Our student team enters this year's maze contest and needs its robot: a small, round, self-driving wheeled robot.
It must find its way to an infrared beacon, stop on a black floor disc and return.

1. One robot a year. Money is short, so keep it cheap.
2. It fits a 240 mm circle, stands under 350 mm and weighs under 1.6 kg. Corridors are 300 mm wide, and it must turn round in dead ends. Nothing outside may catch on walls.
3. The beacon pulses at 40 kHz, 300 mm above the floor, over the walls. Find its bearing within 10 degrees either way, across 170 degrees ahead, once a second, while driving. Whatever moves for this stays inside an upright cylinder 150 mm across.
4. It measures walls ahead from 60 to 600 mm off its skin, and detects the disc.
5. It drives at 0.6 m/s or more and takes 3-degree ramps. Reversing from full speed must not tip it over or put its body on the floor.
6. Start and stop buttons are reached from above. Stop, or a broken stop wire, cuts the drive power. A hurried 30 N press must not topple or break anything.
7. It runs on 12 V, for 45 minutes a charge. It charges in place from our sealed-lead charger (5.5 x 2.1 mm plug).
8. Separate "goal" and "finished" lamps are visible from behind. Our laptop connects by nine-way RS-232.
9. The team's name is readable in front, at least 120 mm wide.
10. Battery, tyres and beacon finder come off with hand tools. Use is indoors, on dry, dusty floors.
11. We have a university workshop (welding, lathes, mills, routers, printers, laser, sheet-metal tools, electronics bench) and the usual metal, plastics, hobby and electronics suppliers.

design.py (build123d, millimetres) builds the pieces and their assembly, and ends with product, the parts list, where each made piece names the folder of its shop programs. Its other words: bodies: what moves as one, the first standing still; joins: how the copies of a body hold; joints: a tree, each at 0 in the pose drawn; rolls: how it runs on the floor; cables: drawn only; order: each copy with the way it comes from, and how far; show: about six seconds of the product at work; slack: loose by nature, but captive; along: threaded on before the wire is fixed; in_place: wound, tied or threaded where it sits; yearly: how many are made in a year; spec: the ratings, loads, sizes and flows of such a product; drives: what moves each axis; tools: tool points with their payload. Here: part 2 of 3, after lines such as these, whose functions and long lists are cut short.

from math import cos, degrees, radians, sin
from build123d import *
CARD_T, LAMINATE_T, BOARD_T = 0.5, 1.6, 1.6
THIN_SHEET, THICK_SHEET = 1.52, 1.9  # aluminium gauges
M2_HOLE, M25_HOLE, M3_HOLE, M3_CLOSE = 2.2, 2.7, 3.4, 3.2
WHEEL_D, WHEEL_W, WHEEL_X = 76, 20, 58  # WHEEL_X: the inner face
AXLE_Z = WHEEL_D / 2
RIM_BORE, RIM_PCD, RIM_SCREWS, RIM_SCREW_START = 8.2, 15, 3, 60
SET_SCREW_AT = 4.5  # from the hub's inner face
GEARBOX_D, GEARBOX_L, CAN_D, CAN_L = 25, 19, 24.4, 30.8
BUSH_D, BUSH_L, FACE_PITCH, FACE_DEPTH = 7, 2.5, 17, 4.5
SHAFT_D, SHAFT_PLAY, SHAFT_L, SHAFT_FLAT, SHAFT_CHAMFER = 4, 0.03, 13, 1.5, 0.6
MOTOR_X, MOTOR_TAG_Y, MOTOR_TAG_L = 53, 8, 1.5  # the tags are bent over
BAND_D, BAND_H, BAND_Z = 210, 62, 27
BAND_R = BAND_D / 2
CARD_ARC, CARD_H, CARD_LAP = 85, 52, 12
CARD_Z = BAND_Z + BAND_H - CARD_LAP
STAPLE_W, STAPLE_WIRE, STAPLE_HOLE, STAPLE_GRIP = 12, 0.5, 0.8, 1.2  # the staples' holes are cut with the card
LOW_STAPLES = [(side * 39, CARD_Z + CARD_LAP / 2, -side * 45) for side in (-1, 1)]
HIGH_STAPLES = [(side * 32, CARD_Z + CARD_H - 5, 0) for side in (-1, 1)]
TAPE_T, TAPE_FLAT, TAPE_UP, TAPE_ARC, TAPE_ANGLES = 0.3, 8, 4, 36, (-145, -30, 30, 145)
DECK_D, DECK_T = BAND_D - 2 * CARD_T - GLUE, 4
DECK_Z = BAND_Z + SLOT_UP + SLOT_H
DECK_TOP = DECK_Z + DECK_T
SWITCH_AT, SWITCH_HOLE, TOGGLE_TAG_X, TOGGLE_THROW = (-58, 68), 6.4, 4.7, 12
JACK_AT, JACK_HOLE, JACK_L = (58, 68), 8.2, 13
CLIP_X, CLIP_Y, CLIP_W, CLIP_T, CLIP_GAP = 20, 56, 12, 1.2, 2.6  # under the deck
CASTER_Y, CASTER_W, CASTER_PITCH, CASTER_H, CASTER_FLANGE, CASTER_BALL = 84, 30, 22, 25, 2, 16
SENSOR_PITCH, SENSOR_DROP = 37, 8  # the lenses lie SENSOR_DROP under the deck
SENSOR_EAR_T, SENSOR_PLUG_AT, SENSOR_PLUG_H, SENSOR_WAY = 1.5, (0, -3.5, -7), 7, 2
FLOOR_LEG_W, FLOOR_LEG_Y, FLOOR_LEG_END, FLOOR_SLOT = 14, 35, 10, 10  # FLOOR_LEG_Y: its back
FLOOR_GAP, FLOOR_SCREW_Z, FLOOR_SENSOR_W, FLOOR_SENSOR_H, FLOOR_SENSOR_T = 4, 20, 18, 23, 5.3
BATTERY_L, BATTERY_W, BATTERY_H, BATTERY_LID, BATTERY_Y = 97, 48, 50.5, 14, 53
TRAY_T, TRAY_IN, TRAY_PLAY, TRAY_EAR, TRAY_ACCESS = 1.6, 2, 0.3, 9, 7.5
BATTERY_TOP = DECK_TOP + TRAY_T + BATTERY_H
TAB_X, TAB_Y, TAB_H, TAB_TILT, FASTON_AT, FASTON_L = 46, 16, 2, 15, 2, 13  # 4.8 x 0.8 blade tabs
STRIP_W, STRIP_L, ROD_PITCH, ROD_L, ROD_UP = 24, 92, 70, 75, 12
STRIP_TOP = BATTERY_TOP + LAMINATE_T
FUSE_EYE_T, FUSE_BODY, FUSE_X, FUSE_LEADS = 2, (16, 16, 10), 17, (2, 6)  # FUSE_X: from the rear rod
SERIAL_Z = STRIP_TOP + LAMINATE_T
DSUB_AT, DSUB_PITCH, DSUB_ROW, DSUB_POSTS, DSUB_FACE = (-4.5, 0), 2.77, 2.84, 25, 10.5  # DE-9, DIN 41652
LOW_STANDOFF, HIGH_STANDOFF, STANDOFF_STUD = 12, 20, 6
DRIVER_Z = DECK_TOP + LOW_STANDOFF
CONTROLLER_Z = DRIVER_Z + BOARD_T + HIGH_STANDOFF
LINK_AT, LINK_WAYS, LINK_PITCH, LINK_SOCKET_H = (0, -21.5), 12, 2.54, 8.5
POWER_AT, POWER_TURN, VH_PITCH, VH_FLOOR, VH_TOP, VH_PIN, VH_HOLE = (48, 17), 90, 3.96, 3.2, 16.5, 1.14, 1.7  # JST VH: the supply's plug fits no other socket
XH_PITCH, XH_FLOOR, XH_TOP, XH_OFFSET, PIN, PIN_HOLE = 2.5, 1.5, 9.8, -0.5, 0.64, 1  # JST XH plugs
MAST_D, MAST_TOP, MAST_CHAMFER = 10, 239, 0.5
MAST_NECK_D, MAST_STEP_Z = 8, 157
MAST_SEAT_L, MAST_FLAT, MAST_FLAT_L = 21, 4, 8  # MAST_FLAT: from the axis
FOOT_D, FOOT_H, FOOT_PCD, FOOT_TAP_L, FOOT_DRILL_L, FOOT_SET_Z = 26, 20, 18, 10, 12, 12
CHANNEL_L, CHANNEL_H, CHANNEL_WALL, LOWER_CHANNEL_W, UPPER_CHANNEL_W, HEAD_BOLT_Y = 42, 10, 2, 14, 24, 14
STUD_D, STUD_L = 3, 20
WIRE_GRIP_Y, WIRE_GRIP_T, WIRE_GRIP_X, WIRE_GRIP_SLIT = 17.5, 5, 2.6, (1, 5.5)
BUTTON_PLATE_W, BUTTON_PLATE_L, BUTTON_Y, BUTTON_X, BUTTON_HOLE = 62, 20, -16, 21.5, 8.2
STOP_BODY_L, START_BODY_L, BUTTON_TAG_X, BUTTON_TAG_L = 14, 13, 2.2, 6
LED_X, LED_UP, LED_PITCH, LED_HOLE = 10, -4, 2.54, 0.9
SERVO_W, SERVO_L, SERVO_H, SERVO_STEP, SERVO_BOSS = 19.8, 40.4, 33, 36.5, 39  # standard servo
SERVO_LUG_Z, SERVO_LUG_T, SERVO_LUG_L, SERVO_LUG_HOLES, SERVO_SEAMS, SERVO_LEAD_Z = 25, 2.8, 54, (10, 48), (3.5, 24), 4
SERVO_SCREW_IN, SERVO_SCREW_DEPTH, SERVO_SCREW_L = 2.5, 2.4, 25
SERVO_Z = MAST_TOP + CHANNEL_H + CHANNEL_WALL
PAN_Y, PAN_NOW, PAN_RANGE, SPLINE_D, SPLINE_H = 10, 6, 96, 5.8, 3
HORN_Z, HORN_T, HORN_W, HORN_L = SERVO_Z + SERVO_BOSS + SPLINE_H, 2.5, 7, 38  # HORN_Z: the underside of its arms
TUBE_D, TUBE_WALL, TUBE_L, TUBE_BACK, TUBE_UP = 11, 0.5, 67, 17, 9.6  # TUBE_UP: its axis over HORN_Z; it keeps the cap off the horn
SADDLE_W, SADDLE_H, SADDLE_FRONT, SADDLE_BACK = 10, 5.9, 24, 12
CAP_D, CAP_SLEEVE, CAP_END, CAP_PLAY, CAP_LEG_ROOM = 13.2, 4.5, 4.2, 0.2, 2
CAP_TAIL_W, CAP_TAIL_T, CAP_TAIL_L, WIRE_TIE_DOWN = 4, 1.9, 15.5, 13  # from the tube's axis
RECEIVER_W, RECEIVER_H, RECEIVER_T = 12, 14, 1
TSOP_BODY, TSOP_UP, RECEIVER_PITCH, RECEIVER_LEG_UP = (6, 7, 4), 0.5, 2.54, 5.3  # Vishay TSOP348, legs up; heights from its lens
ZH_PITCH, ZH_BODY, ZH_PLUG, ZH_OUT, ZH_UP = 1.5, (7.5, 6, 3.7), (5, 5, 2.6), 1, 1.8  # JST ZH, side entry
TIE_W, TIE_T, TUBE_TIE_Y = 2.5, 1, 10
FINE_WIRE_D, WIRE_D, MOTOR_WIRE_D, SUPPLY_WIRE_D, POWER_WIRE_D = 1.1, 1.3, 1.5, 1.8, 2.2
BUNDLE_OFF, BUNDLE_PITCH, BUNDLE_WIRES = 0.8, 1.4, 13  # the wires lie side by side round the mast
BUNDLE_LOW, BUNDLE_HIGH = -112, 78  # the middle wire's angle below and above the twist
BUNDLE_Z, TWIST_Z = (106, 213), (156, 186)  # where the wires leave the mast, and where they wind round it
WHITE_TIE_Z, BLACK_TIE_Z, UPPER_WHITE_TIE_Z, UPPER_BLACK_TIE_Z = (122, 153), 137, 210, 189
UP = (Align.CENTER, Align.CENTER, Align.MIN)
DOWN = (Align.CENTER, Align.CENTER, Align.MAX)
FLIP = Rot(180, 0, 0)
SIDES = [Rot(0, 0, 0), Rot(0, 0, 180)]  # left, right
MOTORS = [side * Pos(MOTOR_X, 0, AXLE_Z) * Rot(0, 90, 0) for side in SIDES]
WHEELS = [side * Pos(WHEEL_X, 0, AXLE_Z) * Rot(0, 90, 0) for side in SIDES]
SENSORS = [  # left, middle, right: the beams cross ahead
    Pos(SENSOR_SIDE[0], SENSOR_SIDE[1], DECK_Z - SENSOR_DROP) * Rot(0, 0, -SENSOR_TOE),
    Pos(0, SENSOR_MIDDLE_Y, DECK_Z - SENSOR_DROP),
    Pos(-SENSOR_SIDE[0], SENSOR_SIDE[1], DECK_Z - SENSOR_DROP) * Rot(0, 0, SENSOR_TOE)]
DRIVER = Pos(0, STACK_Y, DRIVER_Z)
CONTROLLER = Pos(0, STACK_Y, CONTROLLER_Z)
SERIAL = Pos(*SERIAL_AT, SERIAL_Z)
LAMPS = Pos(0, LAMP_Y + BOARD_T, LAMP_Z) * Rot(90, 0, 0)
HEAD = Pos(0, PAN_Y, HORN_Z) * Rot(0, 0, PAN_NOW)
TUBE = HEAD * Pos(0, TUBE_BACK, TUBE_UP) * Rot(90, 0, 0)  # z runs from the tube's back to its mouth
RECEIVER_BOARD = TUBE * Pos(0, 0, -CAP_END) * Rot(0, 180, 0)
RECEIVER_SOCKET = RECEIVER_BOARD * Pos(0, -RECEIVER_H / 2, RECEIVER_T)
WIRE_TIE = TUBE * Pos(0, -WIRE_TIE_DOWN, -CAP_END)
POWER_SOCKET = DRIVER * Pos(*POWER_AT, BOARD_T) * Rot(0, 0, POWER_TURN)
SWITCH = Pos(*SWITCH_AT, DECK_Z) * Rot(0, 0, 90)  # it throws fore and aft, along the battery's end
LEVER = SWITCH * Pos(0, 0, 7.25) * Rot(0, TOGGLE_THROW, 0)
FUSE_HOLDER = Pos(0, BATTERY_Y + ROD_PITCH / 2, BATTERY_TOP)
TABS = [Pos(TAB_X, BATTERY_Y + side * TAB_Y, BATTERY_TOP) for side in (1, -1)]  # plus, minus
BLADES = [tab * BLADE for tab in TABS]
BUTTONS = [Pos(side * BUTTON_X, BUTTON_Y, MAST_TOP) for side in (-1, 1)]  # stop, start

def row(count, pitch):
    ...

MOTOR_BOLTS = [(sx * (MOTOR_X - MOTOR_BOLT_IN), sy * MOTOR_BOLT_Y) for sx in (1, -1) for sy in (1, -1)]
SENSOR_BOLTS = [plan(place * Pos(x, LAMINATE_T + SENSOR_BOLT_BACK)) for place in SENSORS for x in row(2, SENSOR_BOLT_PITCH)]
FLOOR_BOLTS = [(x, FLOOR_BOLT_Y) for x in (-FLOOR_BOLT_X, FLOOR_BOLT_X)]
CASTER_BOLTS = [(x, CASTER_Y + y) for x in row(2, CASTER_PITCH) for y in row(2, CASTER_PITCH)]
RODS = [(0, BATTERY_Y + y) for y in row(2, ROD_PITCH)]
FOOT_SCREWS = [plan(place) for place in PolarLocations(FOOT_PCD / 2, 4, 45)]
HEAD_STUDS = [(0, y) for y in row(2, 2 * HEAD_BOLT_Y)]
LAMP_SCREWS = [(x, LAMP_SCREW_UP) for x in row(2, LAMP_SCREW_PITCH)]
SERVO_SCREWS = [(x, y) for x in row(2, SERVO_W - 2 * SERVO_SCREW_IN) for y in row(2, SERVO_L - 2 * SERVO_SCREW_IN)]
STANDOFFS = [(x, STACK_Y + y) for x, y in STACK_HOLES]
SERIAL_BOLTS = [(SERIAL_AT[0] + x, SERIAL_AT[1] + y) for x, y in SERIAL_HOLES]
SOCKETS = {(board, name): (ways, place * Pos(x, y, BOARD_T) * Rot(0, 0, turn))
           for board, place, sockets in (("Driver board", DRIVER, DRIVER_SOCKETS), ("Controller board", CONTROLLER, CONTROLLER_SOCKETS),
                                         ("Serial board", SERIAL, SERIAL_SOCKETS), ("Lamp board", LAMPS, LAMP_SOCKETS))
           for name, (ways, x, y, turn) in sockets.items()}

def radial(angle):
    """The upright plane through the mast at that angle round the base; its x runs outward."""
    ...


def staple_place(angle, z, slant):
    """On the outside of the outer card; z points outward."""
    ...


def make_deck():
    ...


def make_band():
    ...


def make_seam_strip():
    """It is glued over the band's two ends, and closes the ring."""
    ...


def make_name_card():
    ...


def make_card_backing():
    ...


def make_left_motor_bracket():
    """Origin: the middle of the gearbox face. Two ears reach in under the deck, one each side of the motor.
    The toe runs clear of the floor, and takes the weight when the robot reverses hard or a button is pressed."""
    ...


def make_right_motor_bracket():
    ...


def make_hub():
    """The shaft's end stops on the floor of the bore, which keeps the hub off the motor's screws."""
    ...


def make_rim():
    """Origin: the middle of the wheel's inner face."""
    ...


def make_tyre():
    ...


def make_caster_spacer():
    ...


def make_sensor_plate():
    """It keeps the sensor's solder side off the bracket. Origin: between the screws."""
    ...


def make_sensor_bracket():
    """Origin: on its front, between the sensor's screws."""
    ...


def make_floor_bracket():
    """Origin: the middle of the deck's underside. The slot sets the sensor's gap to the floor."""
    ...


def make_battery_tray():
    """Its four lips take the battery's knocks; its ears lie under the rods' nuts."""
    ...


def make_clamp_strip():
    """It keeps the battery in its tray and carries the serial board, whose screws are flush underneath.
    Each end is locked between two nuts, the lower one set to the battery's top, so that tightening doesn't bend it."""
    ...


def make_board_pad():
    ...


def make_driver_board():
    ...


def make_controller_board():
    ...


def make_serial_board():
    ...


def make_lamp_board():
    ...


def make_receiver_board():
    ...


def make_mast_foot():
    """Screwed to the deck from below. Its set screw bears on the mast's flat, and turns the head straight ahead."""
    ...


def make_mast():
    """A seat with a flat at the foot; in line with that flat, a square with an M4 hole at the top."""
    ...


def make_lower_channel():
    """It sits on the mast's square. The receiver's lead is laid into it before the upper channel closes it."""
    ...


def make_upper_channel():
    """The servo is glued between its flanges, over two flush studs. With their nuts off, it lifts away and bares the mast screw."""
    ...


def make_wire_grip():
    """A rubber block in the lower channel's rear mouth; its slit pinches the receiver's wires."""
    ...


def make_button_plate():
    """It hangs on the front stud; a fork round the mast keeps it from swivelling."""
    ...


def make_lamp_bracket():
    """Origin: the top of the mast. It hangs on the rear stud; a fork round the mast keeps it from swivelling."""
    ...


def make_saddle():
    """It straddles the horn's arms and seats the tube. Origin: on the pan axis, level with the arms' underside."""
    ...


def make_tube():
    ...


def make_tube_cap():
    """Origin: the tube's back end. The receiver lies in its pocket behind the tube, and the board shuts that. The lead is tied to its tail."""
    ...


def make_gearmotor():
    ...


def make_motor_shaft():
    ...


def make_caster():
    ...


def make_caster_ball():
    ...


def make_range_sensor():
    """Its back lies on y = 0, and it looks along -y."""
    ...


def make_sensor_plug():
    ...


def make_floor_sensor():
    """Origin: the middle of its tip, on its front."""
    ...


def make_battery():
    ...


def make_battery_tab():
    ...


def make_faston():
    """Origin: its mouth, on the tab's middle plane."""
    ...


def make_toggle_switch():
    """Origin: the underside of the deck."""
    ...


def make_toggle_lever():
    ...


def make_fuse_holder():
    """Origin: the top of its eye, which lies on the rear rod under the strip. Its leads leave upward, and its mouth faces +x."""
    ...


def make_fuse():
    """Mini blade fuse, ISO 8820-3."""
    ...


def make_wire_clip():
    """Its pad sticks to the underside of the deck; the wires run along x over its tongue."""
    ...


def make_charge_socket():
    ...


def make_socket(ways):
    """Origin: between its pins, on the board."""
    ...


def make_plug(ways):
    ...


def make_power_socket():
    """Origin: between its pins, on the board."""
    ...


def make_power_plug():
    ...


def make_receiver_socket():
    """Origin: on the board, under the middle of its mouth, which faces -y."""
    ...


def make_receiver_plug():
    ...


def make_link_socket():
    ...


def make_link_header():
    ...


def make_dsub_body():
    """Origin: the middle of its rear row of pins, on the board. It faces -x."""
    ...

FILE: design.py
def make_dsub_shell():
    with BuildPart() as shell:
        with BuildSketch(Plane.YZ.offset(-DSUB_FACE)):
            with Locations((0, 6.25)):
                RectangleRounded(30.8, 12.5, 1)
        extrude(amount=0.5)
        with BuildSketch(Plane.YZ.offset(-DSUB_FACE)) as outside:
            with Locations((0, 6.25)):
                Trapezoid(17.2, 7.9, 80, rotation=180)
            fillet(outside.vertices(), 2.4)
        extrude(amount=-5.9)
        with BuildSketch(Plane.YZ.offset(-DSUB_FACE)):  # jack posts, 4-40 UNC
            with Locations(*[(y, 6.25) for y in row(2, DSUB_POSTS)]):
                RegularPolygon(2.4, 6, major_radius=False)
                Circle(1.4, mode=Mode.SUBTRACT)
        extrude(amount=-5)
        with BuildSketch(Plane.YZ.offset(-DSUB_FACE + 0.5)) as inside:
            with Locations((0, 6.25)):
                Trapezoid(16.2, 7, 80, rotation=180)
            fillet(inside.vertices(), 2)
        extrude(amount=-6.5, mode=Mode.SUBTRACT)
    return shell.part


def make_lamp():
    with BuildPart() as led:
        Cylinder(2.5, 8.6, align=UP)
        fillet(led.edges().sort_by(Axis.Z)[-1], 2.4)
        Cylinder(2.9, 1, align=UP)
        with GridLocations(LED_PITCH, 0, 2, 1):
            Box(0.5, 0.5, 2.6, align=DOWN)
    return led.part


def make_stop_bezel():
    with BuildPart() as bezel:
        Cylinder(6, 1.4, align=UP)
        fillet(bezel.edges().sort_by(Axis.Z)[-1], 1)
        Cylinder(4, 6, align=DOWN)  # M8 x 0.75
    return bezel.part


def make_stop_body():
    with BuildPart() as body:
        with Locations((0, 0, -6)):
            Cylinder(3.8, STOP_BODY_L - 6, align=DOWN)
    return body.part


def make_start_body():
    with BuildPart() as body:
        Cylinder(6.8, 2, align=UP)
        fillet(body.edges().sort_by(Axis.Z)[-1], 1)
        Cylinder(4, 6, align=DOWN)  # M8 x 0.75
        Cylinder(3.8, START_BODY_L, align=DOWN)
    return body.part


def make_button_cap():
    with BuildPart() as cap:
        Cylinder(4.5, 3.2, align=UP)
        fillet(cap.edges().sort_by(Axis.Z)[-1], 0.6)
    return cap.part


def make_button_tag():
    with BuildPart() as tag:
        Box(0.5, 2.4, BUTTON_TAG_L, align=DOWN)
        with Locations(Plane.YZ * Pos(0, 1.5 - BUTTON_TAG_L)):
            Hole(0.6)
    return tag.part


def make_servo():
    """Origin: the middle of its underside. The output and the lead are at the back."""
    with BuildPart() as servo:
        with BuildSketch():
            RectangleRounded(SERVO_W, SERVO_L, 1)
        extrude(amount=SERVO_H)
        with BuildSketch(*[Plane.XY.offset(z) for z in SERVO_SEAMS]):  # the case's three parts
            Rectangle(SERVO_W + 1, SERVO_L + 1)
            RectangleRounded(SERVO_W - 0.5, SERVO_L - 0.5, 0.8, mode=Mode.SUBTRACT)
        extrude(amount=0.3, mode=Mode.SUBTRACT)
        with BuildSketch(Plane.XY.offset(SERVO_H)):  # gear cover
            with Locations((0, PAN_Y)):
                Circle(8.5)
                Rectangle(17, 27, align=(Align.CENTER, Align.MAX))
            with Locations((0, -11)):
                Circle(7.5)
        extrude(amount=SERVO_STEP - SERVO_H)
        with Locations((0, PAN_Y, SERVO_STEP)):
            Cylinder(6.2, SERVO_BOSS - SERVO_STEP, align=UP)
        fillet(servo.edges().sort_by(Axis.Z)[-1], 0.6)
        with BuildSketch(Plane.XY.offset(SERVO_LUG_Z)):  # lugs with open holes, unused
            RectangleRounded(18.6, SERVO_LUG_L, 1)
            with GridLocations(*SERVO_LUG_HOLES, 2, 2):
                Circle(2.1, mode=Mode.SUBTRACT)
            with GridLocations(SERVO_LUG_HOLES[0], SERVO_LUG_L, 2, 2):
                Rectangle(2.6, 6, mode=Mode.SUBTRACT)
        extrude(amount=SERVO_LUG_T)
        with BuildSketch(Plane.YZ):  # a rib on each lug
            with Locations((0, SERVO_LUG_Z + SERVO_LUG_T)):
                Trapezoid(SERVO_LUG_L - 1, 2, 20, align=(Align.CENTER, Align.MIN))
        extrude(amount=0.8, both=True)
        with Locations((0, SERVO_L / 2 + 1, SERVO_LEAD_Z)):  # grommet
            Box(6.5, 3, 3.5)
        with Locations((0, PAN_Y, SERVO_BOSS)):
            Hole(SPLINE_D / 2 + 0.03, 6)
        with Locations(*SERVO_SCREWS):  # the case screws' recesses are open to the corners
            Box(2 * SERVO_SCREW_IN, 2 * SERVO_SCREW_IN, SERVO_SCREW_DEPTH, align=UP, mode=Mode.SUBTRACT)
            Cylinder(1, SERVO_SCREW_DEPTH + SERVO_SCREW_L, align=UP, mode=Mode.SUBTRACT)
    return servo.part


def make_servo_output():
    """Origin: the top of its spline."""
    with BuildPart() as output:
        Cylinder(SPLINE_D / 2, SPLINE_H + 5.9, align=DOWN)  # 24 teeth carry the horn; drawn plain
        Hole(1.25, 6.5)
    return output.part


def make_horn():
    with BuildPart() as horn:
        with BuildSketch():
            SlotOverall(HORN_L, HORN_W, rotation=90)
            with Locations(*[(0, side * y) for side in (-1, 1) for y in (13, 16)]):
                Circle(0.8, mode=Mode.SUBTRACT)
        extrude(amount=HORN_T)
        Cylinder(4.5, SPLINE_H - 0.4, align=DOWN)
        Cylinder(SPLINE_D / 2, SPLINE_H, align=DOWN, mode=Mode.SUBTRACT)
        with Locations((0, 0, HORN_T)):
            CounterBoreHole(M25_HOLE / 2, 2.7, HORN_T - 1)
    return horn.part


def make_receiver():
    """Origin: on its back, behind the lens. Its legs leave the top edge and are bent back: OUT at +x, GND, VS at -x."""
    edge, plane, tip = TSOP_UP + TSOP_BODY[1] / 2, 1.25, -RECEIVER_T - 0.8
    with BuildPart() as receiver:
        with Locations((0, TSOP_UP, 0)):
            Box(*TSOP_BODY, align=UP)
        with Locations((0, 0, 3.2)):
            Sphere(2.4)
        with BuildSketch(*[Plane.YZ.offset(x) for x in row(3, RECEIVER_PITCH)]):
            outer, inner = RECEIVER_LEG_UP + 0.2, RECEIVER_LEG_UP - 0.2
            Polygon((edge, plane - 0.2), (inner, plane - 0.2), (inner, tip), (outer, tip), (outer, plane + 0.2), (edge, plane + 0.2), align=None)
        extrude(amount=0.25, both=True)
    return receiver.part


def make_wire_tie():
    """Round the cap's tail and the receiver's wires. Origin: on the tail's back."""
    deep = CAP_TAIL_T + FINE_WIRE_D
    with BuildPart() as tie:
        with BuildSketch(Plane.XZ):
            with Locations((0, CAP_TAIL_T - deep / 2)):
                RectangleRounded(CAP_TAIL_W + 2 * TIE_T, deep + 2 * TIE_T, TIE_T)
                Rectangle(CAP_TAIL_W, deep, mode=Mode.SUBTRACT)
        extrude(amount=TIE_W / 2, both=True)
        with Locations((CAP_TAIL_W / 2 + TIE_T + 1.8, 0, 0)):
            Box(3.8, 4.4, 4.4)
    return tie.part


def make_tube_tie():
    """Round the tube, the saddle and the horn's arm."""
    with BuildPart() as tie:
        with BuildSketch(Plane.XZ):
            for grow, mode in ((TIE_T, Mode.ADD), (0, Mode.SUBTRACT)):
                with BuildSketch(mode=mode):
                    with Locations((0, TUBE_UP)):
                        Circle(TUBE_D / 2 + grow)
                    Polygon((-SADDLE_W / 2 - grow, -grow), (SADDLE_W / 2 + grow, -grow), (TUBE_D / 2 + grow, TUBE_UP), (-TUBE_D / 2 - grow, TUBE_UP), align=None)
        extrude(amount=TIE_W / 2, both=True)
        with Locations((SADDLE_W / 2 + 2.4, 0, 1.5)):
            Box(3.6, 4.4, 4.4)
    return tie.part


def make_mast_tie(d):
    """Round the mast, where it has that diameter, and the wires, which lie on its -y side."""
    bundle = d / 2 + BUNDLE_OFF
    half = degrees(BUNDLE_PITCH * BUNDLE_WIRES / 2 / bundle)
    with BuildPart() as tie:
        with BuildSketch():
            for grow, mode in ((TIE_T, Mode.ADD), (0, Mode.SUBTRACT)):
                wide, tight = bundle + WIRE_D / 2 + 0.1 + grow, d / 2 + grow
                with BuildSketch(mode=mode):
                    with BuildLine():
                        wires = CenterArc((0, 0), wide, -90 - half, 2 * half)
                        mast = CenterArc((0, 0), tight, half - 50, 280 - 2 * half)
                        Line(wires @ 1, mast @ 0)
                        Line(mast @ 1, wires @ 0)
                    make_face()
        extrude(amount=TIE_W / 2, both=True)
        with Locations(Rot(0, 0, -40) * Pos(0, -bundle - 3)):
            Box(4.4, 3.6, 4.4)
    return tie.part


def make_staple():
    """As clinched; its crown lies on z = 0."""
    half, wire = STAPLE_W / 2, STAPLE_WIRE
    with BuildPart() as staple:
        with BuildSketch(Plane.XZ):
            with Locations((0, -STAPLE_GRIP / 2)):
                RectangleRounded(2 * half + wire, STAPLE_GRIP + 2 * wire, wire)
                Rectangle(2 * half - wire, STAPLE_GRIP, mode=Mode.SUBTRACT)
            with Locations((0, -STAPLE_GRIP)):
                Rectangle(half / 2, 3 * wire, mode=Mode.SUBTRACT)
        extrude(amount=wire / 2, both=True)
    return staple.part


def make_tape():
    """In the corner between deck and band."""
    r = BAND_R - CARD_T
    with BuildPart() as tape:
        with BuildSketch(radial(-TAPE_ARC / 2)):
            Polygon((r - TAPE_FLAT, 0), (r, 0), (r, TAPE_UP), (r - TAPE_T, TAPE_UP), (r - TAPE_T, TAPE_T), (r - TAPE_FLAT, TAPE_T), align=None)
        revolve(revolution_arc=TAPE_ARC)
    return tape.part


# ======== Standard fasteners ========
def make_pan_screw(d, length):
    head, height = {2: (4, 1.6), 2.5: (5, 2.1), 3: (5.6, 2.4)}[d]
    with BuildPart() as screw:
        Cylinder(head / 2, height, align=UP)
        fillet(screw.edges().sort_by(Axis.Z)[-1], height / 2)
        Cylinder(d / 2, length, align=DOWN)
        with Locations((0, 0, height)):
            for turn in (0, 90):
                Box(d, d / 5, height / 2, rotation=(0, 0, turn), align=DOWN, mode=Mode.SUBTRACT)
    return screw.part


def make_flush_screw(d, length):
    with BuildPart() as screw:
        Cone(d / 2, 1.12 * d, 0.62 * d, align=DOWN)
        Cylinder(d / 2, length, align=DOWN)
        with BuildSketch():
            RegularPolygon(d / 3, 6, major_radius=False)
        extrude(amount=-0.4 * d, mode=Mode.SUBTRACT)
    return screw.part


def make_button_screw(d, length):
    head, height, key = {3: (5.7, 1.65, 2), 4: (7.6, 2.2, 2.5)}[d]
    with BuildPart() as screw:
        Cylinder(head / 2, height, align=UP)
        fillet(screw.edges().sort_by(Axis.Z)[-1], height - 0.4)
        Cylinder(d / 2, length, align=DOWN)
        with BuildSketch(Plane.XY.offset(height)):
            RegularPolygon(key / 2, 6, major_radius=False)
        extrude(amount=-0.6 * height, mode=Mode.SUBTRACT)
    return screw.part


def make_stud():
    with BuildPart() as stud:
        Cylinder(STUD_D / 2, STUD_L, align=UP)  # its head is pressed flush into the sheet
    return stud.part


def make_rod(d, length):
    with BuildPart() as rod:
        Cylinder(d / 2, length, align=DOWN)
    return rod.part


def make_nut(d, flats, height):
    with BuildPart() as nut:
        with BuildSketch():
            RegularPolygon(flats / 2, 6, major_radius=False)
            Circle(d / 2, mode=Mode.SUBTRACT)
        extrude(amount=height)
    return nut.part


def make_washer(bore, outside, thickness):
    with BuildPart() as washer:
        Cylinder(outside / 2, thickness, align=UP)
        Hole(bore / 2)
    return washer.part


def make_high_standoff():
    with BuildPart() as standoff:
        with BuildSketch():
            RegularPolygon(2.75, 6, major_radius=False)
        extrude(amount=HIGH_STANDOFF)
        Cylinder(1.5, STANDOFF_STUD, align=DOWN)
        with Locations((0, 0, HIGH_STANDOFF)):
            Hole(1.5, 7)
    return standoff.part


if __name__ == "__main__":
    m3x6, m3x10, m3x12, m3x16 = (make_pan_screw(3, length) for length in (6, 10, 12, 16))
    nut_m3, lock_nut, nut_m25 = make_nut(3, 5.5, 2.4), make_nut(3, 5.5, 4), make_nut(2.5, 5, 2)
    button_cap, button_tag, lamp = make_button_cap(), make_button_tag(), make_lamp()
    mast_tie, neck_tie = make_mast_tie(MAST_D), make_mast_tie(MAST_NECK_D)
    sockets, plugs = {ways: make_socket(ways) for ways in (2, 3, 4)}, {ways: make_plug(ways) for ways in (2, 3, 4)}
    stop, start = BUTTONS
    facing_front, facing_back = Rot(90, 0, 0), Rot(-90, 0, 0)
    front_stud, rear_stud = HEAD_STUDS

    def copies(piece, places):
        return [place * piece for place in places]

    def level(points, z, turn=Rot()):
        return [Pos(x, y, z) * turn for x, y in points]

    def socket_places(count):
        return [place for ways, place in SOCKETS.values() if ways == count]

    assembly = Compound(children=[
        Pos(0, 0, DECK_Z) * make_deck(),  # Deck-1
        Pos(0, 0, BAND_Z) * make_band(),  # Band-1
        Pos(0, 0, BAND_Z) * make_seam_strip(),  # Seam strip-1
        Pos(0, 0, CARD_Z) * make_name_card(),  # Name card-1
        Pos(0, 0, CARD_Z + CARD_LAP) * make_card_backing(),  # Card backing-1
        *copies(make_staple(), [staple_place(*staple) for staple in LOW_STAPLES + HIGH_STAPLES]),  # Staple
        *copies(make_tape(), [Rot(0, 0, angle) * Pos(0, 0, DECK_TOP) for angle in TAPE_ANGLES]),  # Tape

        SIDES[0] * Pos(MOTOR_X, 0, AXLE_Z) * make_left_motor_bracket(),  # Left motor bracket-1
        SIDES[1] * Pos(MOTOR_X, 0, AXLE_Z) * make_right_motor_bracket(),  # Right motor bracket-1
        *copies(make_gearmotor(), MOTORS),  # Gearmotor
        *copies(make_motor_shaft(), MOTORS),  # Motor shaft
        *copies(make_button_screw(3, 5), [motor * Pos(0, y, THICK_SHEET) for motor in MOTORS for y in row(2, FACE_PITCH)]),  # Motor screw
        *copies(make_hub(), WHEELS),  # Hub
        *copies(make_rod(3, 8), [wheel * Pos(SHAFT_FLAT + 8, 0, SET_SCREW_AT) * Rot(0, 90, 0) for wheel in WHEELS]),  # Set screw
        *copies(make_rim(), WHEELS),  # Rim
        *copies(make_tyre(), WHEELS),  # Tyre
        *copies(m3x16, [wheel * Pos(0, 0, WHEEL_W) * hole for wheel in WHEELS for hole in PolarLocations(RIM_PCD / 2, RIM_SCREWS, RIM_SCREW_START)]),  # Rim screw
        *copies(m3x12, level(MOTOR_BOLTS + SENSOR_BOLTS + FLOOR_BOLTS, DECK_TOP)),  # Deck bolt
        *copies(lock_nut, level(MOTOR_BOLTS, DECK_Z - THICK_SHEET, FLIP) + level(SENSOR_BOLTS + FLOOR_BOLTS, DECK_Z - THIN_SHEET, FLIP)),  # Deck nut

        Pos(0, CASTER_Y, CASTER_H) * make_caster_spacer(),  # Caster spacer-1
        Pos(0, CASTER_Y, 0) * make_caster(),  # Caster-1
        Pos(0, CASTER_Y, CASTER_BALL / 2) * make_caster_ball(),  # Caster ball-1
        *copies(make_flush_screw(3, 40), level(CASTER_BOLTS, DECK_TOP)),  # Caster bolt
        *copies(lock_nut, level(CASTER_BOLTS, CASTER_H - CASTER_FLANGE, FLIP)),  # Caster nut

        *copies(make_sensor_bracket(), [place * Pos(0, LAMINATE_T) for place in SENSORS]),  # Sensor bracket
        *copies(make_sensor_plate(), [place * Pos(0, LAMINATE_T) * facing_front for place in SENSORS]),  # Sensor plate
        *copies(make_range_sensor(), SENSORS),  # Range sensor
        *copies(make_sensor_plug(), [place * Pos(SENSOR_PLUG_AT) for place in SENSORS]),  # Sensor plug
        *copies(m3x10, [place * Pos(x, -SENSOR_EAR_T) * facing_front for place in SENSORS for x in row(2, SENSOR_PITCH)]),  # Sensor screw
        *copies(lock_nut, [place * Pos(x, LAMINATE_T + THIN_SHEET) * facing_back for place in SENSORS for x in row(2, SENSOR_PITCH)]),  # Sensor nut
        Pos(0, 0, DECK_Z) * make_floor_bracket(),  # Floor bracket-1
        Pos(0, FLOOR_LEG_Y, FLOOR_GAP) * make_floor_sensor(),  # Floor sensor-1
        Pos(0, FLOOR_LEG_Y + FLOOR_SENSOR_T, FLOOR_SCREW_Z) * facing_back * m3x12,  # Floor screw-1
        Pos(0, FLOOR_LEG_Y - THIN_SHEET, FLOOR_SCREW_Z) * facing_front * lock_nut,  # Floor nut-1

        Pos(0, BATTERY_Y, DECK_TOP) * make_battery_tray(),  # Battery tray-1
        Pos(0, BATTERY_Y, DECK_TOP + TRAY_T) * make_battery(),  # Battery-1
        *copies(make_battery_tab(), TABS),  # Battery tab
        *copies(make_faston(), [blade * Pos(-FASTON_AT, 0) for blade in BLADES]),  # Faston
        *copies(make_rod(3, ROD_L), level(RODS, BATTERY_TOP + ROD_UP)),  # Rod
        *copies(nut_m3, level(RODS, DECK_TOP + TRAY_T)),  # Rod nut
        *copies(lock_nut, level(RODS, DECK_Z, FLIP)),  # Rod lock nut
        *copies(nut_m3, [Pos(*RODS[0], BATTERY_TOP) * FLIP, FUSE_HOLDER * Pos(0, 0, -FUSE_EYE_T) * FLIP, *level(RODS, STRIP_TOP)]),  # Strip nut
        FUSE_HOLDER * make_fuse_holder(),  # Fuse holder-1
        FUSE_HOLDER * Plane.YZ.location * Pos(0, -FUSE_BODY[2] / 2, FUSE_X + FUSE_BODY[0] / 2) * make_fuse(),  # Fuse-1
        Pos(0, BATTERY_Y, BATTERY_TOP) * make_clamp_strip(),  # Clamp strip-1
        *copies(make_board_pad(), level(SERIAL_BOLTS, STRIP_TOP)),  # Board pad
        SERIAL * make_serial_board(),  # Serial board-1
        *copies(make_flush_screw(2, 10), level(SERIAL_BOLTS, BATTERY_TOP, FLIP)),  # Serial screw
        *copies(make_nut(2, 4, 1.6), level(SERIAL_BOLTS, SERIAL_Z + BOARD_T)),  # Serial nut
        SERIAL * Pos(*DSUB_AT, BOARD_T) * make_dsub_body(),  # D-sub body-1
        SERIAL * Pos(*DSUB_AT, BOARD_T) * make_dsub_shell(),  # D-sub shell-1

        SWITCH * make_toggle_switch(),  # Toggle switch-1
        LEVER * make_toggle_lever(),  # Toggle lever-1
        Pos(*SWITCH_AT, DECK_TOP) * make_washer(6.2, 11, 0.6),  # Toggle washer-1
        Pos(*SWITCH_AT, DECK_TOP + 0.6) * make_nut(6, 8, 2),  # Toggle nut-1
        *copies(make_wire_clip(), [Pos(x, CLIP_Y, DECK_Z) for x in row(2, 2 * CLIP_X)]),  # Wire clip
        Pos(*JACK_AT, DECK_TOP) * make_charge_socket(),  # Charge socket-1
        Pos(*JACK_AT, DECK_Z) * FLIP * make_nut(8, 11, 2),  # Charge nut-1

        *copies(make_nut(3, 5.5, LOW_STANDOFF), level(STANDOFFS, DECK_TOP)),  # Low standoff
        *copies(m3x10, level(STANDOFFS, DECK_Z, FLIP)),  # Standoff screw
        DRIVER * make_driver_board(),  # Driver board-1
        DRIVER * Pos(*LINK_AT, BOARD_T) * make_link_socket(),  # Link socket-1
        POWER_SOCKET * make_power_socket(),  # Power socket-1
        POWER_SOCKET * make_power_plug(),  # Power plug-1
        *copies(make_high_standoff(), level(STANDOFFS, DRIVER_Z + BOARD_T)),  # High standoff
        CONTROLLER * make_controller_board(),  # Controller board-1
        CONTROLLER * Pos(*LINK_AT) * make_link_header(),  # Link header-1
        *copies(m3x6, level(STANDOFFS, CONTROLLER_Z + BOARD_T)),  # Board screw
        *copies(sockets[2], socket_places(2)),  # Two-way socket
        *copies(sockets[3], socket_places(3)),  # Three-way socket
        *copies(sockets[4], socket_places(4)),  # Four-way socket
        *copies(plugs[2], socket_places(2)),  # Two-way plug
        *copies(plugs[3], socket_places(3)),  # Three-way plug
        *copies(plugs[4], socket_places(4)),  # Four-way plug

        Pos(0, 0, DECK_TOP) * make_mast_foot(),  # Mast foot-1
        *copies(m3x12, level(FOOT_SCREWS, DECK_Z, FLIP)),  # Foot screw
        Pos(0, 0, DECK_TOP) * make_mast(),  # Mast-1
        Pos(-MAST_FLAT - 8, 0, DECK_TOP + FOOT_SET_Z) * Rot(0, -90, 0) * make_rod(4, 8),  # Mast set screw-1
        *copies(mast_tie, [Pos(0, 0, z) * Rot(0, 0, BUNDLE_LOW) for z in WHITE_TIE_Z]),  # White tie
        Pos(0, 0, BLACK_TIE_Z) * Rot(0, 0, BUNDLE_LOW) * mast_tie,  # Black tie-1
        Pos(0, 0, UPPER_WHITE_TIE_Z) * Rot(0, 0, BUNDLE_HIGH) * neck_tie,  # Upper white tie-1
        Pos(0, 0, UPPER_BLACK_TIE_Z) * Rot(0, 0, BUNDLE_HIGH) * neck_tie,  # Upper black tie-1
        Pos(0, 0, MAST_TOP) * make_lower_channel(),  # Lower channel-1
        Pos(0, 0, MAST_TOP + CHANNEL_WALL) * make_washer(4.3, 9, 0.8),  # Channel washer-1
        Pos(0, 0, MAST_TOP + CHANNEL_WALL + 0.8) * make_button_screw(4, 10),  # Mast screw-1
        Pos(0, WIRE_GRIP_Y + WIRE_GRIP_T, MAST_TOP + CHANNEL_WALL) * facing_front * make_wire_grip(),  # Wire grip-1
        Pos(0, 0, MAST_TOP + CHANNEL_H) * make_upper_channel(),  # Upper channel-1
        *copies(make_stud(), level(HEAD_STUDS, SERVO_Z, FLIP)),  # Head stud
        Pos(*front_stud, MAST_TOP - THICK_SHEET) * FLIP * make_washer(3.2, 9, 0.8),  # Plate washer-1
        *copies(lock_nut, [Pos(*front_stud, MAST_TOP - THICK_SHEET - 0.8) * FLIP, Pos(*rear_stud, MAST_TOP - THICK_SHEET) * FLIP]),  # Head nut
        Pos(0, BUTTON_Y, MAST_TOP - THICK_SHEET) * make_button_plate(),  # Button plate-1
        stop * make_stop_bezel(),  # Stop bezel-1
        stop * make_stop_body(),  # Stop button-1
        stop * Pos(0, 0, 1.4) * button_cap,  # Stop cap-1
        *copies(button_tag, [stop * Pos(x, 0, -STOP_BODY_L) for x in row(2, 2 * BUTTON_TAG_X)]),  # Stop tag
        stop * Pos(0, 0, -THICK_SHEET) * FLIP * make_nut(8, 11, 2.5),  # Stop nut-1
        start * make_start_body(),  # Start button-1
        start * Pos(0, 0, 2) * button_cap,  # Start cap-1
        *copies(button_tag, [start * Pos(x, 0, -START_BODY_L) for x in row(2, 2 * BUTTON_TAG_X)]),  # Start tag
        start * Pos(0, 0, -THICK_SHEET) * FLIP * make_nut(8, 12.5, 3.5),  # Start nut-1
        Pos(0, 0, MAST_TOP) * make_lamp_bracket(),  # Lamp bracket-1
        LAMPS * make_lamp_board(),  # Lamp board-1
        LAMPS * Pos(-LED_X, LED_UP) * FLIP * lamp,  # Goal lamp-1
        LAMPS * Pos(LED_X, LED_UP) * FLIP * lamp,  # Finish lamp-1
        *copies(make_pan_screw(2.5, 6), [LAMPS * Pos(at) * FLIP for at in LAMP_SCREWS]),  # Lamp screw
        *copies(nut_m25, [LAMPS * Pos(*at, BOARD_T + THICK_SHEET) for at in LAMP_SCREWS]),  # Lamp nut

        Pos(0, 0, SERVO_Z) * make_servo(),  # Servo-1
        *copies(make_pan_screw(2, SERVO_SCREW_L), level(SERVO_SCREWS, SERVO_Z + SERVO_SCREW_DEPTH, FLIP)),  # Servo screw
        HEAD * make_servo_output(),  # Servo output-1
        HEAD * make_horn(),  # Horn-1
        HEAD * Pos(0, 0, 1) * make_pan_screw(2.5, 6),  # Horn screw-1
        HEAD * make_saddle(),  # Saddle-1
        TUBE * make_tube(),  # Tube-1
        TUBE * make_tube_cap(),  # Tube cap-1
        TUBE * Pos(0, 0, -CAP_END) * make_receiver(),  # Receiver-1
        RECEIVER_BOARD * make_receiver_board(),  # Receiver board-1
        RECEIVER_SOCKET * make_receiver_socket(),  # Receiver socket-1
        RECEIVER_SOCKET * make_receiver_plug(),  # Receiver plug-1
        WIRE_TIE * make_wire_tie(),  # Wire tie-1
        *copies(make_tube_tie(), [HEAD * Pos(0, y) for y in (-TUBE_TIE_Y, TUBE_TIE_Y)]),  # Tube tie
    ])


# ======== Product ========
def made(name, material, finish):
    return {name: {"folder": name.lower().replace(" ", "_"), "material": material, "finish": finish}}


def unit(name, finish, material, grams, *threads):
    return {"bought": name, "finish": finish, "material": material, "grams": grams, **({"threads": list(threads)} if threads else {})}


def thread(male, d, pitch, z0, z1, x=0, y=0):
    return {"male": male, "d": d, "pitch": pitch, "from": [x, y, z0], "to": [x, y, z1]}


def names(piece, last, first=1):
    return [f"{piece}-{k}" for k in range(first, last + 1)]


def put(what, way=(0, 0, 1), travel=30):
    return {"put": [what] if isinstance(what, str) else what, "from": [round(v, 4) for v in way], "travel": travel}


def group(name, *steps):
    return {"group": name, "steps": list(steps)}


def turned(place, way):
    """A direction of a placed piece, in the product's frame."""
    return (place * Pos(way)).position - place.position


BELOW, FRONT, BACK = (0, 0, -1), (0, -1, 0), (0, 1, 0)
WAYS = {2: "Two-way", 3: "Three-way", 4: "Four-way"}
# (board, lead) -> the copy's name, with "socket" or "plug" to be filled in
CONNECTOR = {key: f"{WAYS[ways]} {{}}-{[k for k in SOCKETS if SOCKETS[k][0] == ways].index(key) + 1}" for key, (ways, _) in SOCKETS.items()}


def connectors(board, kind):
    return [name.format(kind) for key, name in CONNECTOR.items() if key[0] == board]


def past_lever(what, lift):
    """Straight along the toggle's bush, and aslant along its lever."""
    return {"put": what, "path": [[0, 0, lift], [round(v, 2) for v in turned(LEVER, (0, 0, 3 * lift))]]}

def drive_steps(k):
    """One drive is built aside, then lifted into its opening in the deck."""
    side, out = ("Left", (1, 0, 0)) if k == 1 else ("Right", (-1, 0, 0))
    return [group(f"wheel {k}", {"put": [f"Rim-{k}"]}, put(f"Tyre-{k}", [-v for v in out])),
            group(f"drive {k}", {"put": [f"Gearmotor-{k}", f"Motor shaft-{k}"]},
                  put(f"{side} motor bracket-1", out, 35), put(names("Motor screw", 2 * k, 2 * k - 1), out),
                  put(f"Hub-{k}", out), put(f"Set screw-{k}", BELOW), put(f"@wheel {k}", out), put(names("Rim screw", 3 * k, 3 * k - 2), out)),
            put(f"@drive {k}", BELOW, 90)]


def sensor_steps(k):
    ahead = turned(SENSORS[k - 1], FRONT)
    return [group(f"sensor {k}", {"put": [f"Sensor bracket-{k}"]}, put(f"Sensor plate-{k}", ahead), put(f"Range sensor-{k}", ahead),
                  put(names("Sensor screw", 2 * k, 2 * k - 1), ahead), put(names("Sensor nut", 2 * k, 2 * k - 1), -ahead)),
            put(f"@sensor {k}", BELOW)]


# ---- Wiring. An end is a list of terminals, one for each wire, and the way in which the wires leave them.
def end(place, spots, way=(0, 0, 1), body="base"):
    return [(place * Pos(spot)).position for spot in spots], turned(place, way).normalized(), body


def plug_end(board, name, pins=()):
    ways, place = SOCKETS[f"{board} board", name]
    return end(place, [(row(ways, XH_PITCH)[pin - 1], 0, XH_TOP) for pin in pins or range(1, ways + 1)])


def flat(at, across, count, way, d=WIRE_D):
    """Wires side by side, where they must lie so."""
    return end(Pos(at), [Vector(across).normalized() * x for x in row(count, d + 0.1)], way)


def routes(start, stations, finish, d):
    """For each wire, its points from one end to the other. Between the ends the wires run side by side through the stations."""
    stops = [start, *stations, (finish[0], -finish[1], finish[2])]
    middles = [sum(stop[0], Vector()) / len(stop[0]) if isinstance(stop[0], list) else Vector(stop) for stop in stops]
    count, across, rows = len(start[0]), start[0][-1] - start[0][0], []
    for k, stop in enumerate(stops):
        if isinstance(stop[0], list):
            spots, way, body = stop
            spots = spots[::-1] if (spots[-1] - spots[0]).dot(across) < 0 else spots
        else:
            way, body = ((middles[k] - middles[k - 1]).normalized() + (middles[k + 1] - middles[k]).normalized()).normalized(), "base"
            spots = [middles[k] + (across - way * across.dot(way)).normalized() * x for x in row(count, d + 0.1)] if count > 1 else [middles[k]]
        across = spots[-1] - spots[0]
        rows.append([(body, spot, way) for spot in spots])
    return [list(wire) for wire in zip(*rows)]


def wire(colour, d, points):
    return {"d": d, "finish": f"{colour} plastic", "through": [[body, [round(v, 2) for v in at], [round(v, 3) for v in way]] for body, at, way in points]}


def lead(colours, d, start, stations, finish):
    return [wire(colour, d, points) for colour, points in zip(colours, routes(start, stations, finish, d))]


def on_mast(index, z):
    """A wire's point and way on the mast; the bundle winds half round it between the ties, and draws in to the neck."""
    low, high = TWIST_Z
    t = min(max((z - low) / (high - low), 0), 1)
    wound = t * t * (3 - 2 * t)
    r = (MAST_D + (MAST_NECK_D - MAST_D) * wound) / 2 + BUNDLE_OFF
    angle = radians(BUNDLE_LOW + (BUNDLE_HIGH - BUNDLE_LOW) * wound) + ((BUNDLE_WIRES - 1) / 2 - index) * BUNDLE_PITCH / r
    slope = r * radians(BUNDLE_HIGH - BUNDLE_LOW) * 6 * t * (1 - t) / (high - low)
    return Vector(r * sin(angle), -r * cos(angle), z), Vector(slope * cos(angle), slope * sin(angle), 1).normalized()


def mast_lead(colours, first, plug, foot_stations, top_stations, finish, d=WIRE_D):
    """From a plug on the controller up the mast; first is its first wire's place in the bundle."""
    places = range(first, first + len(colours))
    foot, top = ([on_mast(index, z)[0] for index in places] for z in BUNDLE_Z)
    lower = routes((foot, Vector(BELOW), "base"), foot_stations, plug, d)
    upper = routes((top, -Vector(BELOW), "base"), top_stations, finish, d)
    heights = [sum(TWIST_Z) / 2 + z for z in row(5, (TWIST_Z[1] - TWIST_Z[0]) / 4)]
    return [wire(colour, d, [(body, at, -way) for body, at, way in down[::-1]] + [("base", *on_mast(index, z)) for z in heights] + up)
            for colour, index, down, up in zip(colours, places, lower, upper)]


def through_deck(at, across, count, d=WIRE_D, way=(0, 0, 1)):
    return [flat((*at, DECK_Z + DECK_T / 2 + way[2] * z), across, count, way, d) for z in (-DECK_T, DECK_T)]


def button_end(place, body_length):
    return end(place, [(x, 1.2, 1.5 - body_length - BUTTON_TAG_L) for x in row(2, 2 * BUTTON_TAG_X)], (0, 1, 0.3))


def sensor_end(place):
    return end(place * Pos(SENSOR_PLUG_AT), [(x, 0, -SENSOR_PLUG_H) for x in row(3, SENSOR_WAY)], (0, 0.4, -1))


def motor_end(place):
    return end(place, [(1.2, y, -GEARBOX_L - CAN_L - MOTOR_TAG_L + 0.3) for y in row(2, 2 * MOTOR_TAG_Y)], (1, 0, 0))


def switch_end(tag):
    return end(SWITCH, [(tag * TOGGLE_TAG_X, -1, -12.5)], FRONT)


def through_clips(lane, way):
    """One of three wires that lie side by side in both clips, running along x that way."""
    return [flat((way * x, CLIP_Y + lane * CLIP_GAP, DECK_Z - CLIP_T - CLIP_GAP / 2), BACK, 1, (way, 0, 0)) for x in row(2, 2 * CLIP_X)]


def jack_end(x, y):
    # Both black wires go to the sleeve's tag, the red one to the pin's; the tags are left off
    return end(Pos(*JACK_AT, DECK_TOP), [(x, y, -JACK_L)], BELOW)


WHITE, GREY, PINK, BROWN, RED, YELLOW, BLACK = "#eeeeea", "#9a9ea0", "#d83868", "#7a5a48", "#d8301e", "#e4d050", "#1a1a1a"
BATTERY_PLUS, BATTERY_MINUS = (end(blade, [(-FASTON_AT - FASTON_L, 0, 0)], (-1, 0, 0)) for blade in BLADES)
FUSE_IN, FUSE_OUT = (end(FUSE_HOLDER, [(FUSE_X + FUSE_LEADS[0], y, 0)]) for y in row(2, FUSE_LEADS[1]))
POWER_PLUS, POWER_MINUS = (end(POWER_SOCKET, [(x, 0, VH_TOP)]) for x in row(2, VH_PITCH))
IN_CHANNEL = [flat((WIRE_GRIP_X, y, MAST_TOP + 7), (0, 0, 1), 3, BACK, FINE_WIRE_D) for y in (-CHANNEL_L / 2, WIRE_GRIP_Y + WIRE_GRIP_T)]
IN_WIRE_TIE = end(WIRE_TIE, [(x, 0, -FINE_WIRE_D / 2) for x in row(3, FINE_WIRE_D + 0.1)], (0, 1, 0), "head")
RECEIVER_END = end(RECEIVER_SOCKET, [(x, -ZH_OUT, ZH_UP) for x in row(3, ZH_PITCH)], FRONT, "head")

# Supply rails
#   12 V, 1.6 A with all three motors stalled: battery, 3 A fuse beside its tab, toggle switch, driver board.
#     The switch's other throw joins the battery to the charge socket.
#   12 V run, 1.4 A: through the run relay's 2 A contact to the bridges and the servo's converter.
#   5 V logic, 0.35 A: 1 A converter on the driver board; to the relay's coil, and over the link to the controller, sensors, lamps and serial board.
#   5 V servo, 0.7 A at stall: a second 1 A converter; over the link to the servo's plug.
# Loads
#   Wheel motors, 0.5 A each at most: the two 1.2 A bridges of the TB6612 on the driver board; a pair of wires each. They have no brakes or encoders.
#   Pan servo: pulse from the controller; yellow, red and black up the mast.
#   Beacon receiver: timer input of the controller; three wires up the mast, through the lower channel, and a free loop to the tube.
#   Range sensors and floor sensor: the controller's four analogue inputs; three wires each, and four.
#   Start and stop buttons: a pair each up the mast. Start pulls in the run relay, which holds itself through the closed stop button.
#     Stop, or a broken wire, drops it: wheels and servo lose their supply, and the robot coasts to rest.
#   Goal and finish lamps: two outputs of the controller; three wires up the mast. Serial board: the controller's UART, through a MAX232; four wires.
# Each lead joins pin 1 to pin 1. Sensors and servo share one order: signal, ground, 5 V.
# The head's loop hangs between the rubber grip and the tie on the cap's tail.
cables = [
    *lead([RED], POWER_WIRE_D, BATTERY_PLUS, [(26.5, 76, 118.5), (23, 83.5, 119)], FUSE_IN),
    *lead([RED], POWER_WIRE_D, FUSE_OUT,
          [(21, 88, 122), (24, 73, 132), (22, 55, 144), (11, 47, 151), (-1, 38, 142), (1, 26, 129), (11, 19, 124), (19, 16, 110), (29, 19, 80),
           *through_deck((35, 23.5), BACK, 1, way=BELOW), (36, 33, 41), (33, 50, 46), *through_clips(0, -1), (-38, 62, 44)], switch_end(0)),
    *lead([BLACK], POWER_WIRE_D, BATTERY_MINUS,
          [(22, 34, 124), (17, 30, 138), (8, 21, 140), (8, 13, 128), (18, 11, 114), (27, 16, 80),
           *through_deck((31.5, 25), BACK, 1, way=BELOW), (33, 36, 36), (45, 57, 30), (54, 65, 34)], jack_end(-1.5, -1.5)),
    *lead([RED], SUPPLY_WIRE_D, switch_end(1), [(-38, 66, 44), *through_clips(1, 1), (38, 66, 42), (51, 72, 35)], jack_end(0, 1.5)),
    *lead([RED], SUPPLY_WIRE_D, switch_end(-1),
          [(-38, 58, 44), *through_clips(-1, 1), (29, 47, 46), (31, 30, 42), *through_deck((32.5, 18), BACK, 1), (38, 6, 74), (45, -16, 90), (47, -29, 97)],
          POWER_PLUS),
    *lead([BLACK], SUPPLY_WIRE_D, jack_end(1.5, -1.5),
          [(53, 60, 35), (42, 42, 42), (38, 26, 42), *through_deck((35.5, 19), BACK, 1), (41, 8, 72), (50, -12, 88), (50, -25, 96)], POWER_MINUS),
    *lead([RED, BLACK], MOTOR_WIRE_D, motor_end(MOTORS[0]),
          [(6, -8, 18), (13, -19, 19), (27, -19, 33), *through_deck((32.5, -18.5), BACK, 2, MOTOR_WIRE_D), (37, -19, 68), (50, -21, 75), (57, -29, 84), (53, -39, 90)],
          plug_end("Driver", "left motor")),
    *lead([RED, BLACK], MOTOR_WIRE_D, motor_end(MOTORS[1]),
          [(-2, -9, 20), (4, -20, 23), (25, -16, 35), *through_deck((29.5, -18.5), BACK, 2, MOTOR_WIRE_D), (35, -19, 72), (42, -30, 84), (43, -43, 87), (47, -52, 88)],
          plug_end("Driver", "right motor")),
    *lead([WHITE, GREY, PINK], WIRE_D, sensor_end(SENSORS[0]),
          [(47, -48, 24), (38, -30, 31), (27, -21, 42), *through_deck((26, -18.5), BACK, 3), (33, -17, 75), (42, -27, 89), (48, -38, 95), (46, -44, 110)],
          plug_end("Controller", "left range")),
    *lead([WHITE, WHITE, PINK], WIRE_D, sensor_end(SENSORS[1]),
          [(7, -38, 20), (22, -40, 16), (30, -34, 22), (20, -27, 31), (-2, -24, 35), (-21, -19, 38), *through_deck((-27, -18.5), BACK, 3),
           (-32, -17, 80), (-46, -20, 95), (-49, -30, 108), (-42, -47, 112)], plug_end("Controller", "middle range")),
    *lead([WHITE, GREY, PINK], WIRE_D, sensor_end(SENSORS[2]),
          [(-47, -48, 24), (-38, -30, 31), (-31, -21, 42), *through_deck((-31, -18.5), BACK, 3), (-36, -15, 80), (-46, -14, 98), (-48, -21, 113), (-40, -34, 112)],
          plug_end("Controller", "right range")),
    *lead([WHITE, GREY, PINK, BROWN], WIRE_D, end(Pos(0, FLOOR_LEG_Y + FLOOR_SENSOR_T / 2, FLOOR_GAP + FLOOR_SENSOR_H), [(x, 0, 0) for x in row(4, 2)]),
          [(6, 40, 39), (19, 35, 40), (27, 25, 43), *through_deck((28.5, 21), BACK, 4), (31, 8, 75), (45, -17, 95), (52, -48, 96), (52, -57, 104), (42, -60, 111)],
          plug_end("Controller", "floor")),
    *lead([PINK, WHITE, GREY, WHITE], WIRE_D, plug_end("Serial", "serial"),
          [(13, 35, 131), (14, 25, 125), (8, 13, 115), (11, -3, 108), (13, -14, 108), (14, -24, 109)], plug_end("Controller", "serial")),
    *mast_lead([WHITE, BROWN, PINK], 0, plug_end("Controller", "lamps"), [(-3, -7, 101), (-2, -12, 100), (0, -24, 109)],
               [(7, 4, 225), (17, 0, 224), (21, -7, 213), (14, -5, 205), (9, 4, 211)], plug_end("Lamp", "lamps")),
    *mast_lead([GREY, WHITE], 3, plug_end("Controller", "buttons", (3, 4)), [(-9, -6, 99), (-11, -15, 103), (-10, -25, 108)],
               [(8, 1, 225), (14, -1, 231), (20, -7, 228)], button_end(BUTTONS[1], START_BODY_L)),
    *mast_lead([GREY, WHITE], 5, plug_end("Controller", "buttons", (1, 2)), [(-11, -5, 97), (-14, -14, 103), (-14, -24, 110)],
               [(5, -6, 224), (-3, -10, 228), (-12, -6, 226), (-18, -8, 223)], button_end(BUTTONS[0], STOP_BODY_L)),
    *mast_lead([PINK, GREY, WHITE], 7, plug_end("Controller", "receiver"), [(-11, 4, 96), (-21, -8, 102), (-25, -23, 110)],
               [(4, -10, 221), (3, -23, 227), (3, -31, 238), *IN_CHANNEL,
                flat((4, 38, 249), (1, 0, 0.5), 3, (0.1, 1, 0.5), FINE_WIRE_D), (5, 48, 264), (0, 37, 277), IN_WIRE_TIE],  # slack for the whole sweep
               RECEIVER_END, FINE_WIRE_D),
    *mast_lead([YELLOW, RED, BLACK], 10, plug_end("Controller", "servo", (1, 3, 2)), [(8, 6, 96), (18, -7, 100), (24, -23, 110)],
               [(-4, -6, 222), (-9, 1, 227), (-10, 8, 237), (-10, 17, 244), (-6, 29, 245), (-2, 30, 251)],
               end(Pos(0, SERVO_L / 2 + 2.5, SERVO_Z + SERVO_LEAD_Z), [(x, 0, 0) for x in row(3, WIRE_D + 0.1)], BACK)),
]

GEARMOTOR = "DC gear motor 25GA-370, 12 V 0.5 A, 30:1, 200 rpm"
CASTER = "ball caster, 16 mm steel ball, four-hole flange"
BATTERY = "sealed lead battery 12 V 1.2 Ah"
TOGGLE = "miniature toggle switch on-on, 6 A"
DSUB = "D-sub socket, 9 ways, right-angle"
STOP, START = "push button, red, normally closed, 1 A", "push button, black, normally open, 1 A"
SERVO = "standard hobby servo, 4.8 to 6 V, 0.28 N m, 192 degrees"
LAMINATE = "phenolic laminate"
MOUTH = turned(TUBE, (0, 0, 1))
MAST_TIES = [*names("White tie", 2), "Black tie-1", "Upper white tie-1", "Upper black tie-1"]

product = {
    "name": "Round maze-contest robot",
    "yearly": 1,  # a team builds one for the year's contest
    "pieces": {
        **made("Deck", "plywood", "plywood"),
        **made("Band", "card", "white card"), **made("Seam strip", "card", "white card"),
        **made("Name card", "card", "white card"), **made("Card backing", "card", "white card"),
        **made("Left motor bracket", "aluminium 5052-H32", "black paint"), **made("Right motor bracket", "aluminium 5052-H32", "black paint"),
        **made("Sensor bracket", "aluminium 5052-H32", "aluminium"),
        **made("Floor bracket", "aluminium 5052-H32", "aluminium"), **made("Lamp bracket", "aluminium 5052-H32", "aluminium"),
        "Hub": {"folder": "hub", "material": "aluminium 6061-T6", "finish": "aluminium"},
        **made("Rim", "PETG", "black plastic"), **made("Tyre", "foam", "#2e302e rubber"), **made("Caster spacer", "PETG", "black plastic"),
        **made("Sensor plate", LAMINATE, "#b4b04c plastic"), **made("Clamp strip", LAMINATE, "#b4a848 plastic"),
        **made("Board pad", LAMINATE, "#c8c890 plastic"), **made("Button plate", "aluminium 5052-H32", "aluminium"),
        **made("Battery tray", "PETG", "black plastic"), **made("Wire grip", "rubber", "black rubber"),
        **made("Driver board", "FR4", "green plastic"), **made("Controller board", "FR4", "green plastic"), **made("Serial board", "FR4", "#4c9c48 plastic"),
        **made("Lamp board", "FR4", "#c0b040 plastic"), **made("Receiver board", "FR4", "#2c78b8 plastic"),
        **made("Mast", "aluminium 6061-T6", "aluminium"), **made("Mast foot", "aluminium 6061-T6", "aluminium"),
        **made("Lower channel", "aluminium 6063-T6", "aluminium"), **made("Upper channel", "aluminium 6063-T6", "aluminium"),
        **made("Saddle", "resin", "black plastic"), **made("Tube", "aluminium 6063-T6", "black paint"), **made("Tube cap", "resin", "black plastic"),

        "Gearmotor": unit(GEARMOTOR, "steel", "steel", 78, *[thread(False, 3, 0.5, 0, -FACE_DEPTH, y=y) for y in row(2, FACE_PITCH)]),
        "Motor shaft": unit(GEARMOTOR, "steel", "steel", 2),
        "Caster": unit(CASTER, "black plastic", "acetal (POM)", 8), "Caster ball": unit(CASTER, "chrome", "steel", 17),
        "Range sensor": unit("infrared range sensor Sharp GP2D12, 5 V 33 mA", "black plastic", "ABS", 3.6),
        "Sensor plug": unit("JST PH plug, 3 ways, 2 A", "white plastic", "PA6", 0.3),
        "Floor sensor": unit("reflective infrared sensor QRB1134, 20 mA", "black plastic", "PC", 2),
        "Battery": unit(BATTERY, "#141416 plastic", "ABS", 570), "Battery tab": unit(BATTERY, "steel", "brass", 0.4),
        "Faston": unit("blade receptacle 4.8 x 0.8, 15 A", "brass", "brass", 0.5),
        "Toggle switch": unit(TOGGLE, "steel", "brass", 4, thread(True, 6, 0.75, 0, 9)), "Toggle lever": unit(TOGGLE, "chrome", "brass", 0.5),
        "Toggle washer": unit("panel washer 6.2 x 11", "steel", "steel", 0.3),
        "Toggle nut": unit("panel nut M6 x 0.75", "steel", "brass", 0.5, thread(False, 6, 0.75, 0, 2)),
        "Fuse holder": unit("in-line holder for a mini blade fuse, with fixing eye, 15 A", "black plastic", "PA6", 5),
        "Fuse": unit("mini blade fuse 3 A", "#8a48b0 plastic", "PA6", 0.5),
        "Wire clip": unit("self-adhesive wire clip 12 x 12", "black plastic", "PA6", 0.3),
        "Charge socket": {"bought": "JACK 5.5x2.1"},
        "Charge nut": unit("panel nut M8 x 1", "steel", "brass", 0.9, thread(False, 8, 1, 0, 2)),
        "D-sub body": unit(DSUB, "black plastic", "PBT-GF30", 5), "D-sub shell": unit(DSUB, "steel", "steel", 4),
        "Link socket": unit("pin socket 1 x 12, 2.54 pitch, 3 A", "black plastic", "PBT-GF30", 0.8),
        "Link header": unit("long pin header 1 x 12, 2.54 pitch, 3 A", "black plastic", "PBT-GF30", 0.9),
        **{f"{word} socket": unit(f"JST XH header, {ways} ways, 3 A", "#ece4cc plastic", "PA6", 0.1 * ways) for ways, word in WAYS.items()},
        **{f"{word} plug": unit(f"JST XH plug, {ways} ways, 3 A", "#e8dcb8 plastic", "PA6", 0.12 * ways) for ways, word in WAYS.items()},
        "Power socket": unit("JST VH header, 2 ways, 10 A", "#ece4cc plastic", "PA6", 0.6),
        "Power plug": unit("JST VH plug, 2 ways, 10 A", "#e8dcb8 plastic", "PA6", 0.8),
        "Receiver socket": unit("JST ZH header, side entry, 3 ways, 1 A", "#ece4cc plastic", "PA6", 0.15),
        "Receiver plug": unit("JST ZH plug, 3 ways, 1 A", "#e8dcb8 plastic", "PA6", 0.1),
        "Low standoff": unit("hexagon standoff M3 x 12, tapped through", "brass", "brass", 2, thread(False, 3, 0.5, 0, LOW_STANDOFF)),
        "High standoff": unit("hexagon standoff M3 x 20, with stud", "brass", "brass", 4.3,
                              thread(True, 3, 0.5, 0, -STANDOFF_STUD), thread(False, 3, 0.5, HIGH_STANDOFF, HIGH_STANDOFF - 7)),
        "Stop bezel": unit(STOP, "chrome", "brass", 2, thread(True, 8, 0.75, 0, -6)), "Stop button": unit(STOP, "black plastic", "PA6", 0.6),
        "Stop cap": unit(STOP, "#e03030 plastic", "ABS", 0.3), "Stop tag": unit(STOP, "steel", "brass", 0.06),
        "Stop nut": unit("panel nut M8 x 0.75", "steel", "brass", 1, thread(False, 8, 0.75, 0, 2.5)),
        "Start button": unit(START, "black plastic", "PA6", 1.2, thread(True, 8, 0.75, 0, -6)),
        "Start cap": unit(START, "black plastic", "ABS", 0.3), "Start tag": unit(START, "steel", "brass", 0.06),
        "Start nut": unit("plastic panel nut M8 x 0.75", "black plastic", "PA6", 0.3, thread(False, 8, 0.75, 0, 3.5)),
        "Goal lamp": unit("green LED, 5 mm, 20 mA", "#58d078 plastic", "epoxy", 0.3),
        "Finish lamp": unit("red LED, 5 mm, 20 mA", "#e04020 plastic", "epoxy", 0.3),
        "Servo": unit(SERVO, "#26282a plastic", "ABS", 41), "Servo output": unit(SERVO, "black plastic", "PA6", 1, thread(False, 2.5, 0.45, 0, -6.5)),
        "Servo screw": unit(SERVO, "steel", "steel", 0.5),
        "Horn": unit("two-armed servo horn, 24-tooth spline", "#c03020 plastic", "PA6", 0.9),
        "Receiver": unit("infrared receiver TSOP34840, 40 kHz, 5 V 1 mA", "black plastic", "epoxy", 0.4),
        **{tie: unit("cable tie 2.5 mm, natural", "#e4e0d4 plastic", "PA6", 0.2) for tie in ("White tie", "Upper white tie")},
        **{tie: unit("cable tie 2.5 mm, black", "black plastic", "PA6", 0.2) for tie in ("Black tie", "Upper black tie")},
        **{tie: unit("cable tie 2.5 mm, black, short", "black plastic", "PA6", 0.2) for tie in ("Tube tie", "Wire tie")},
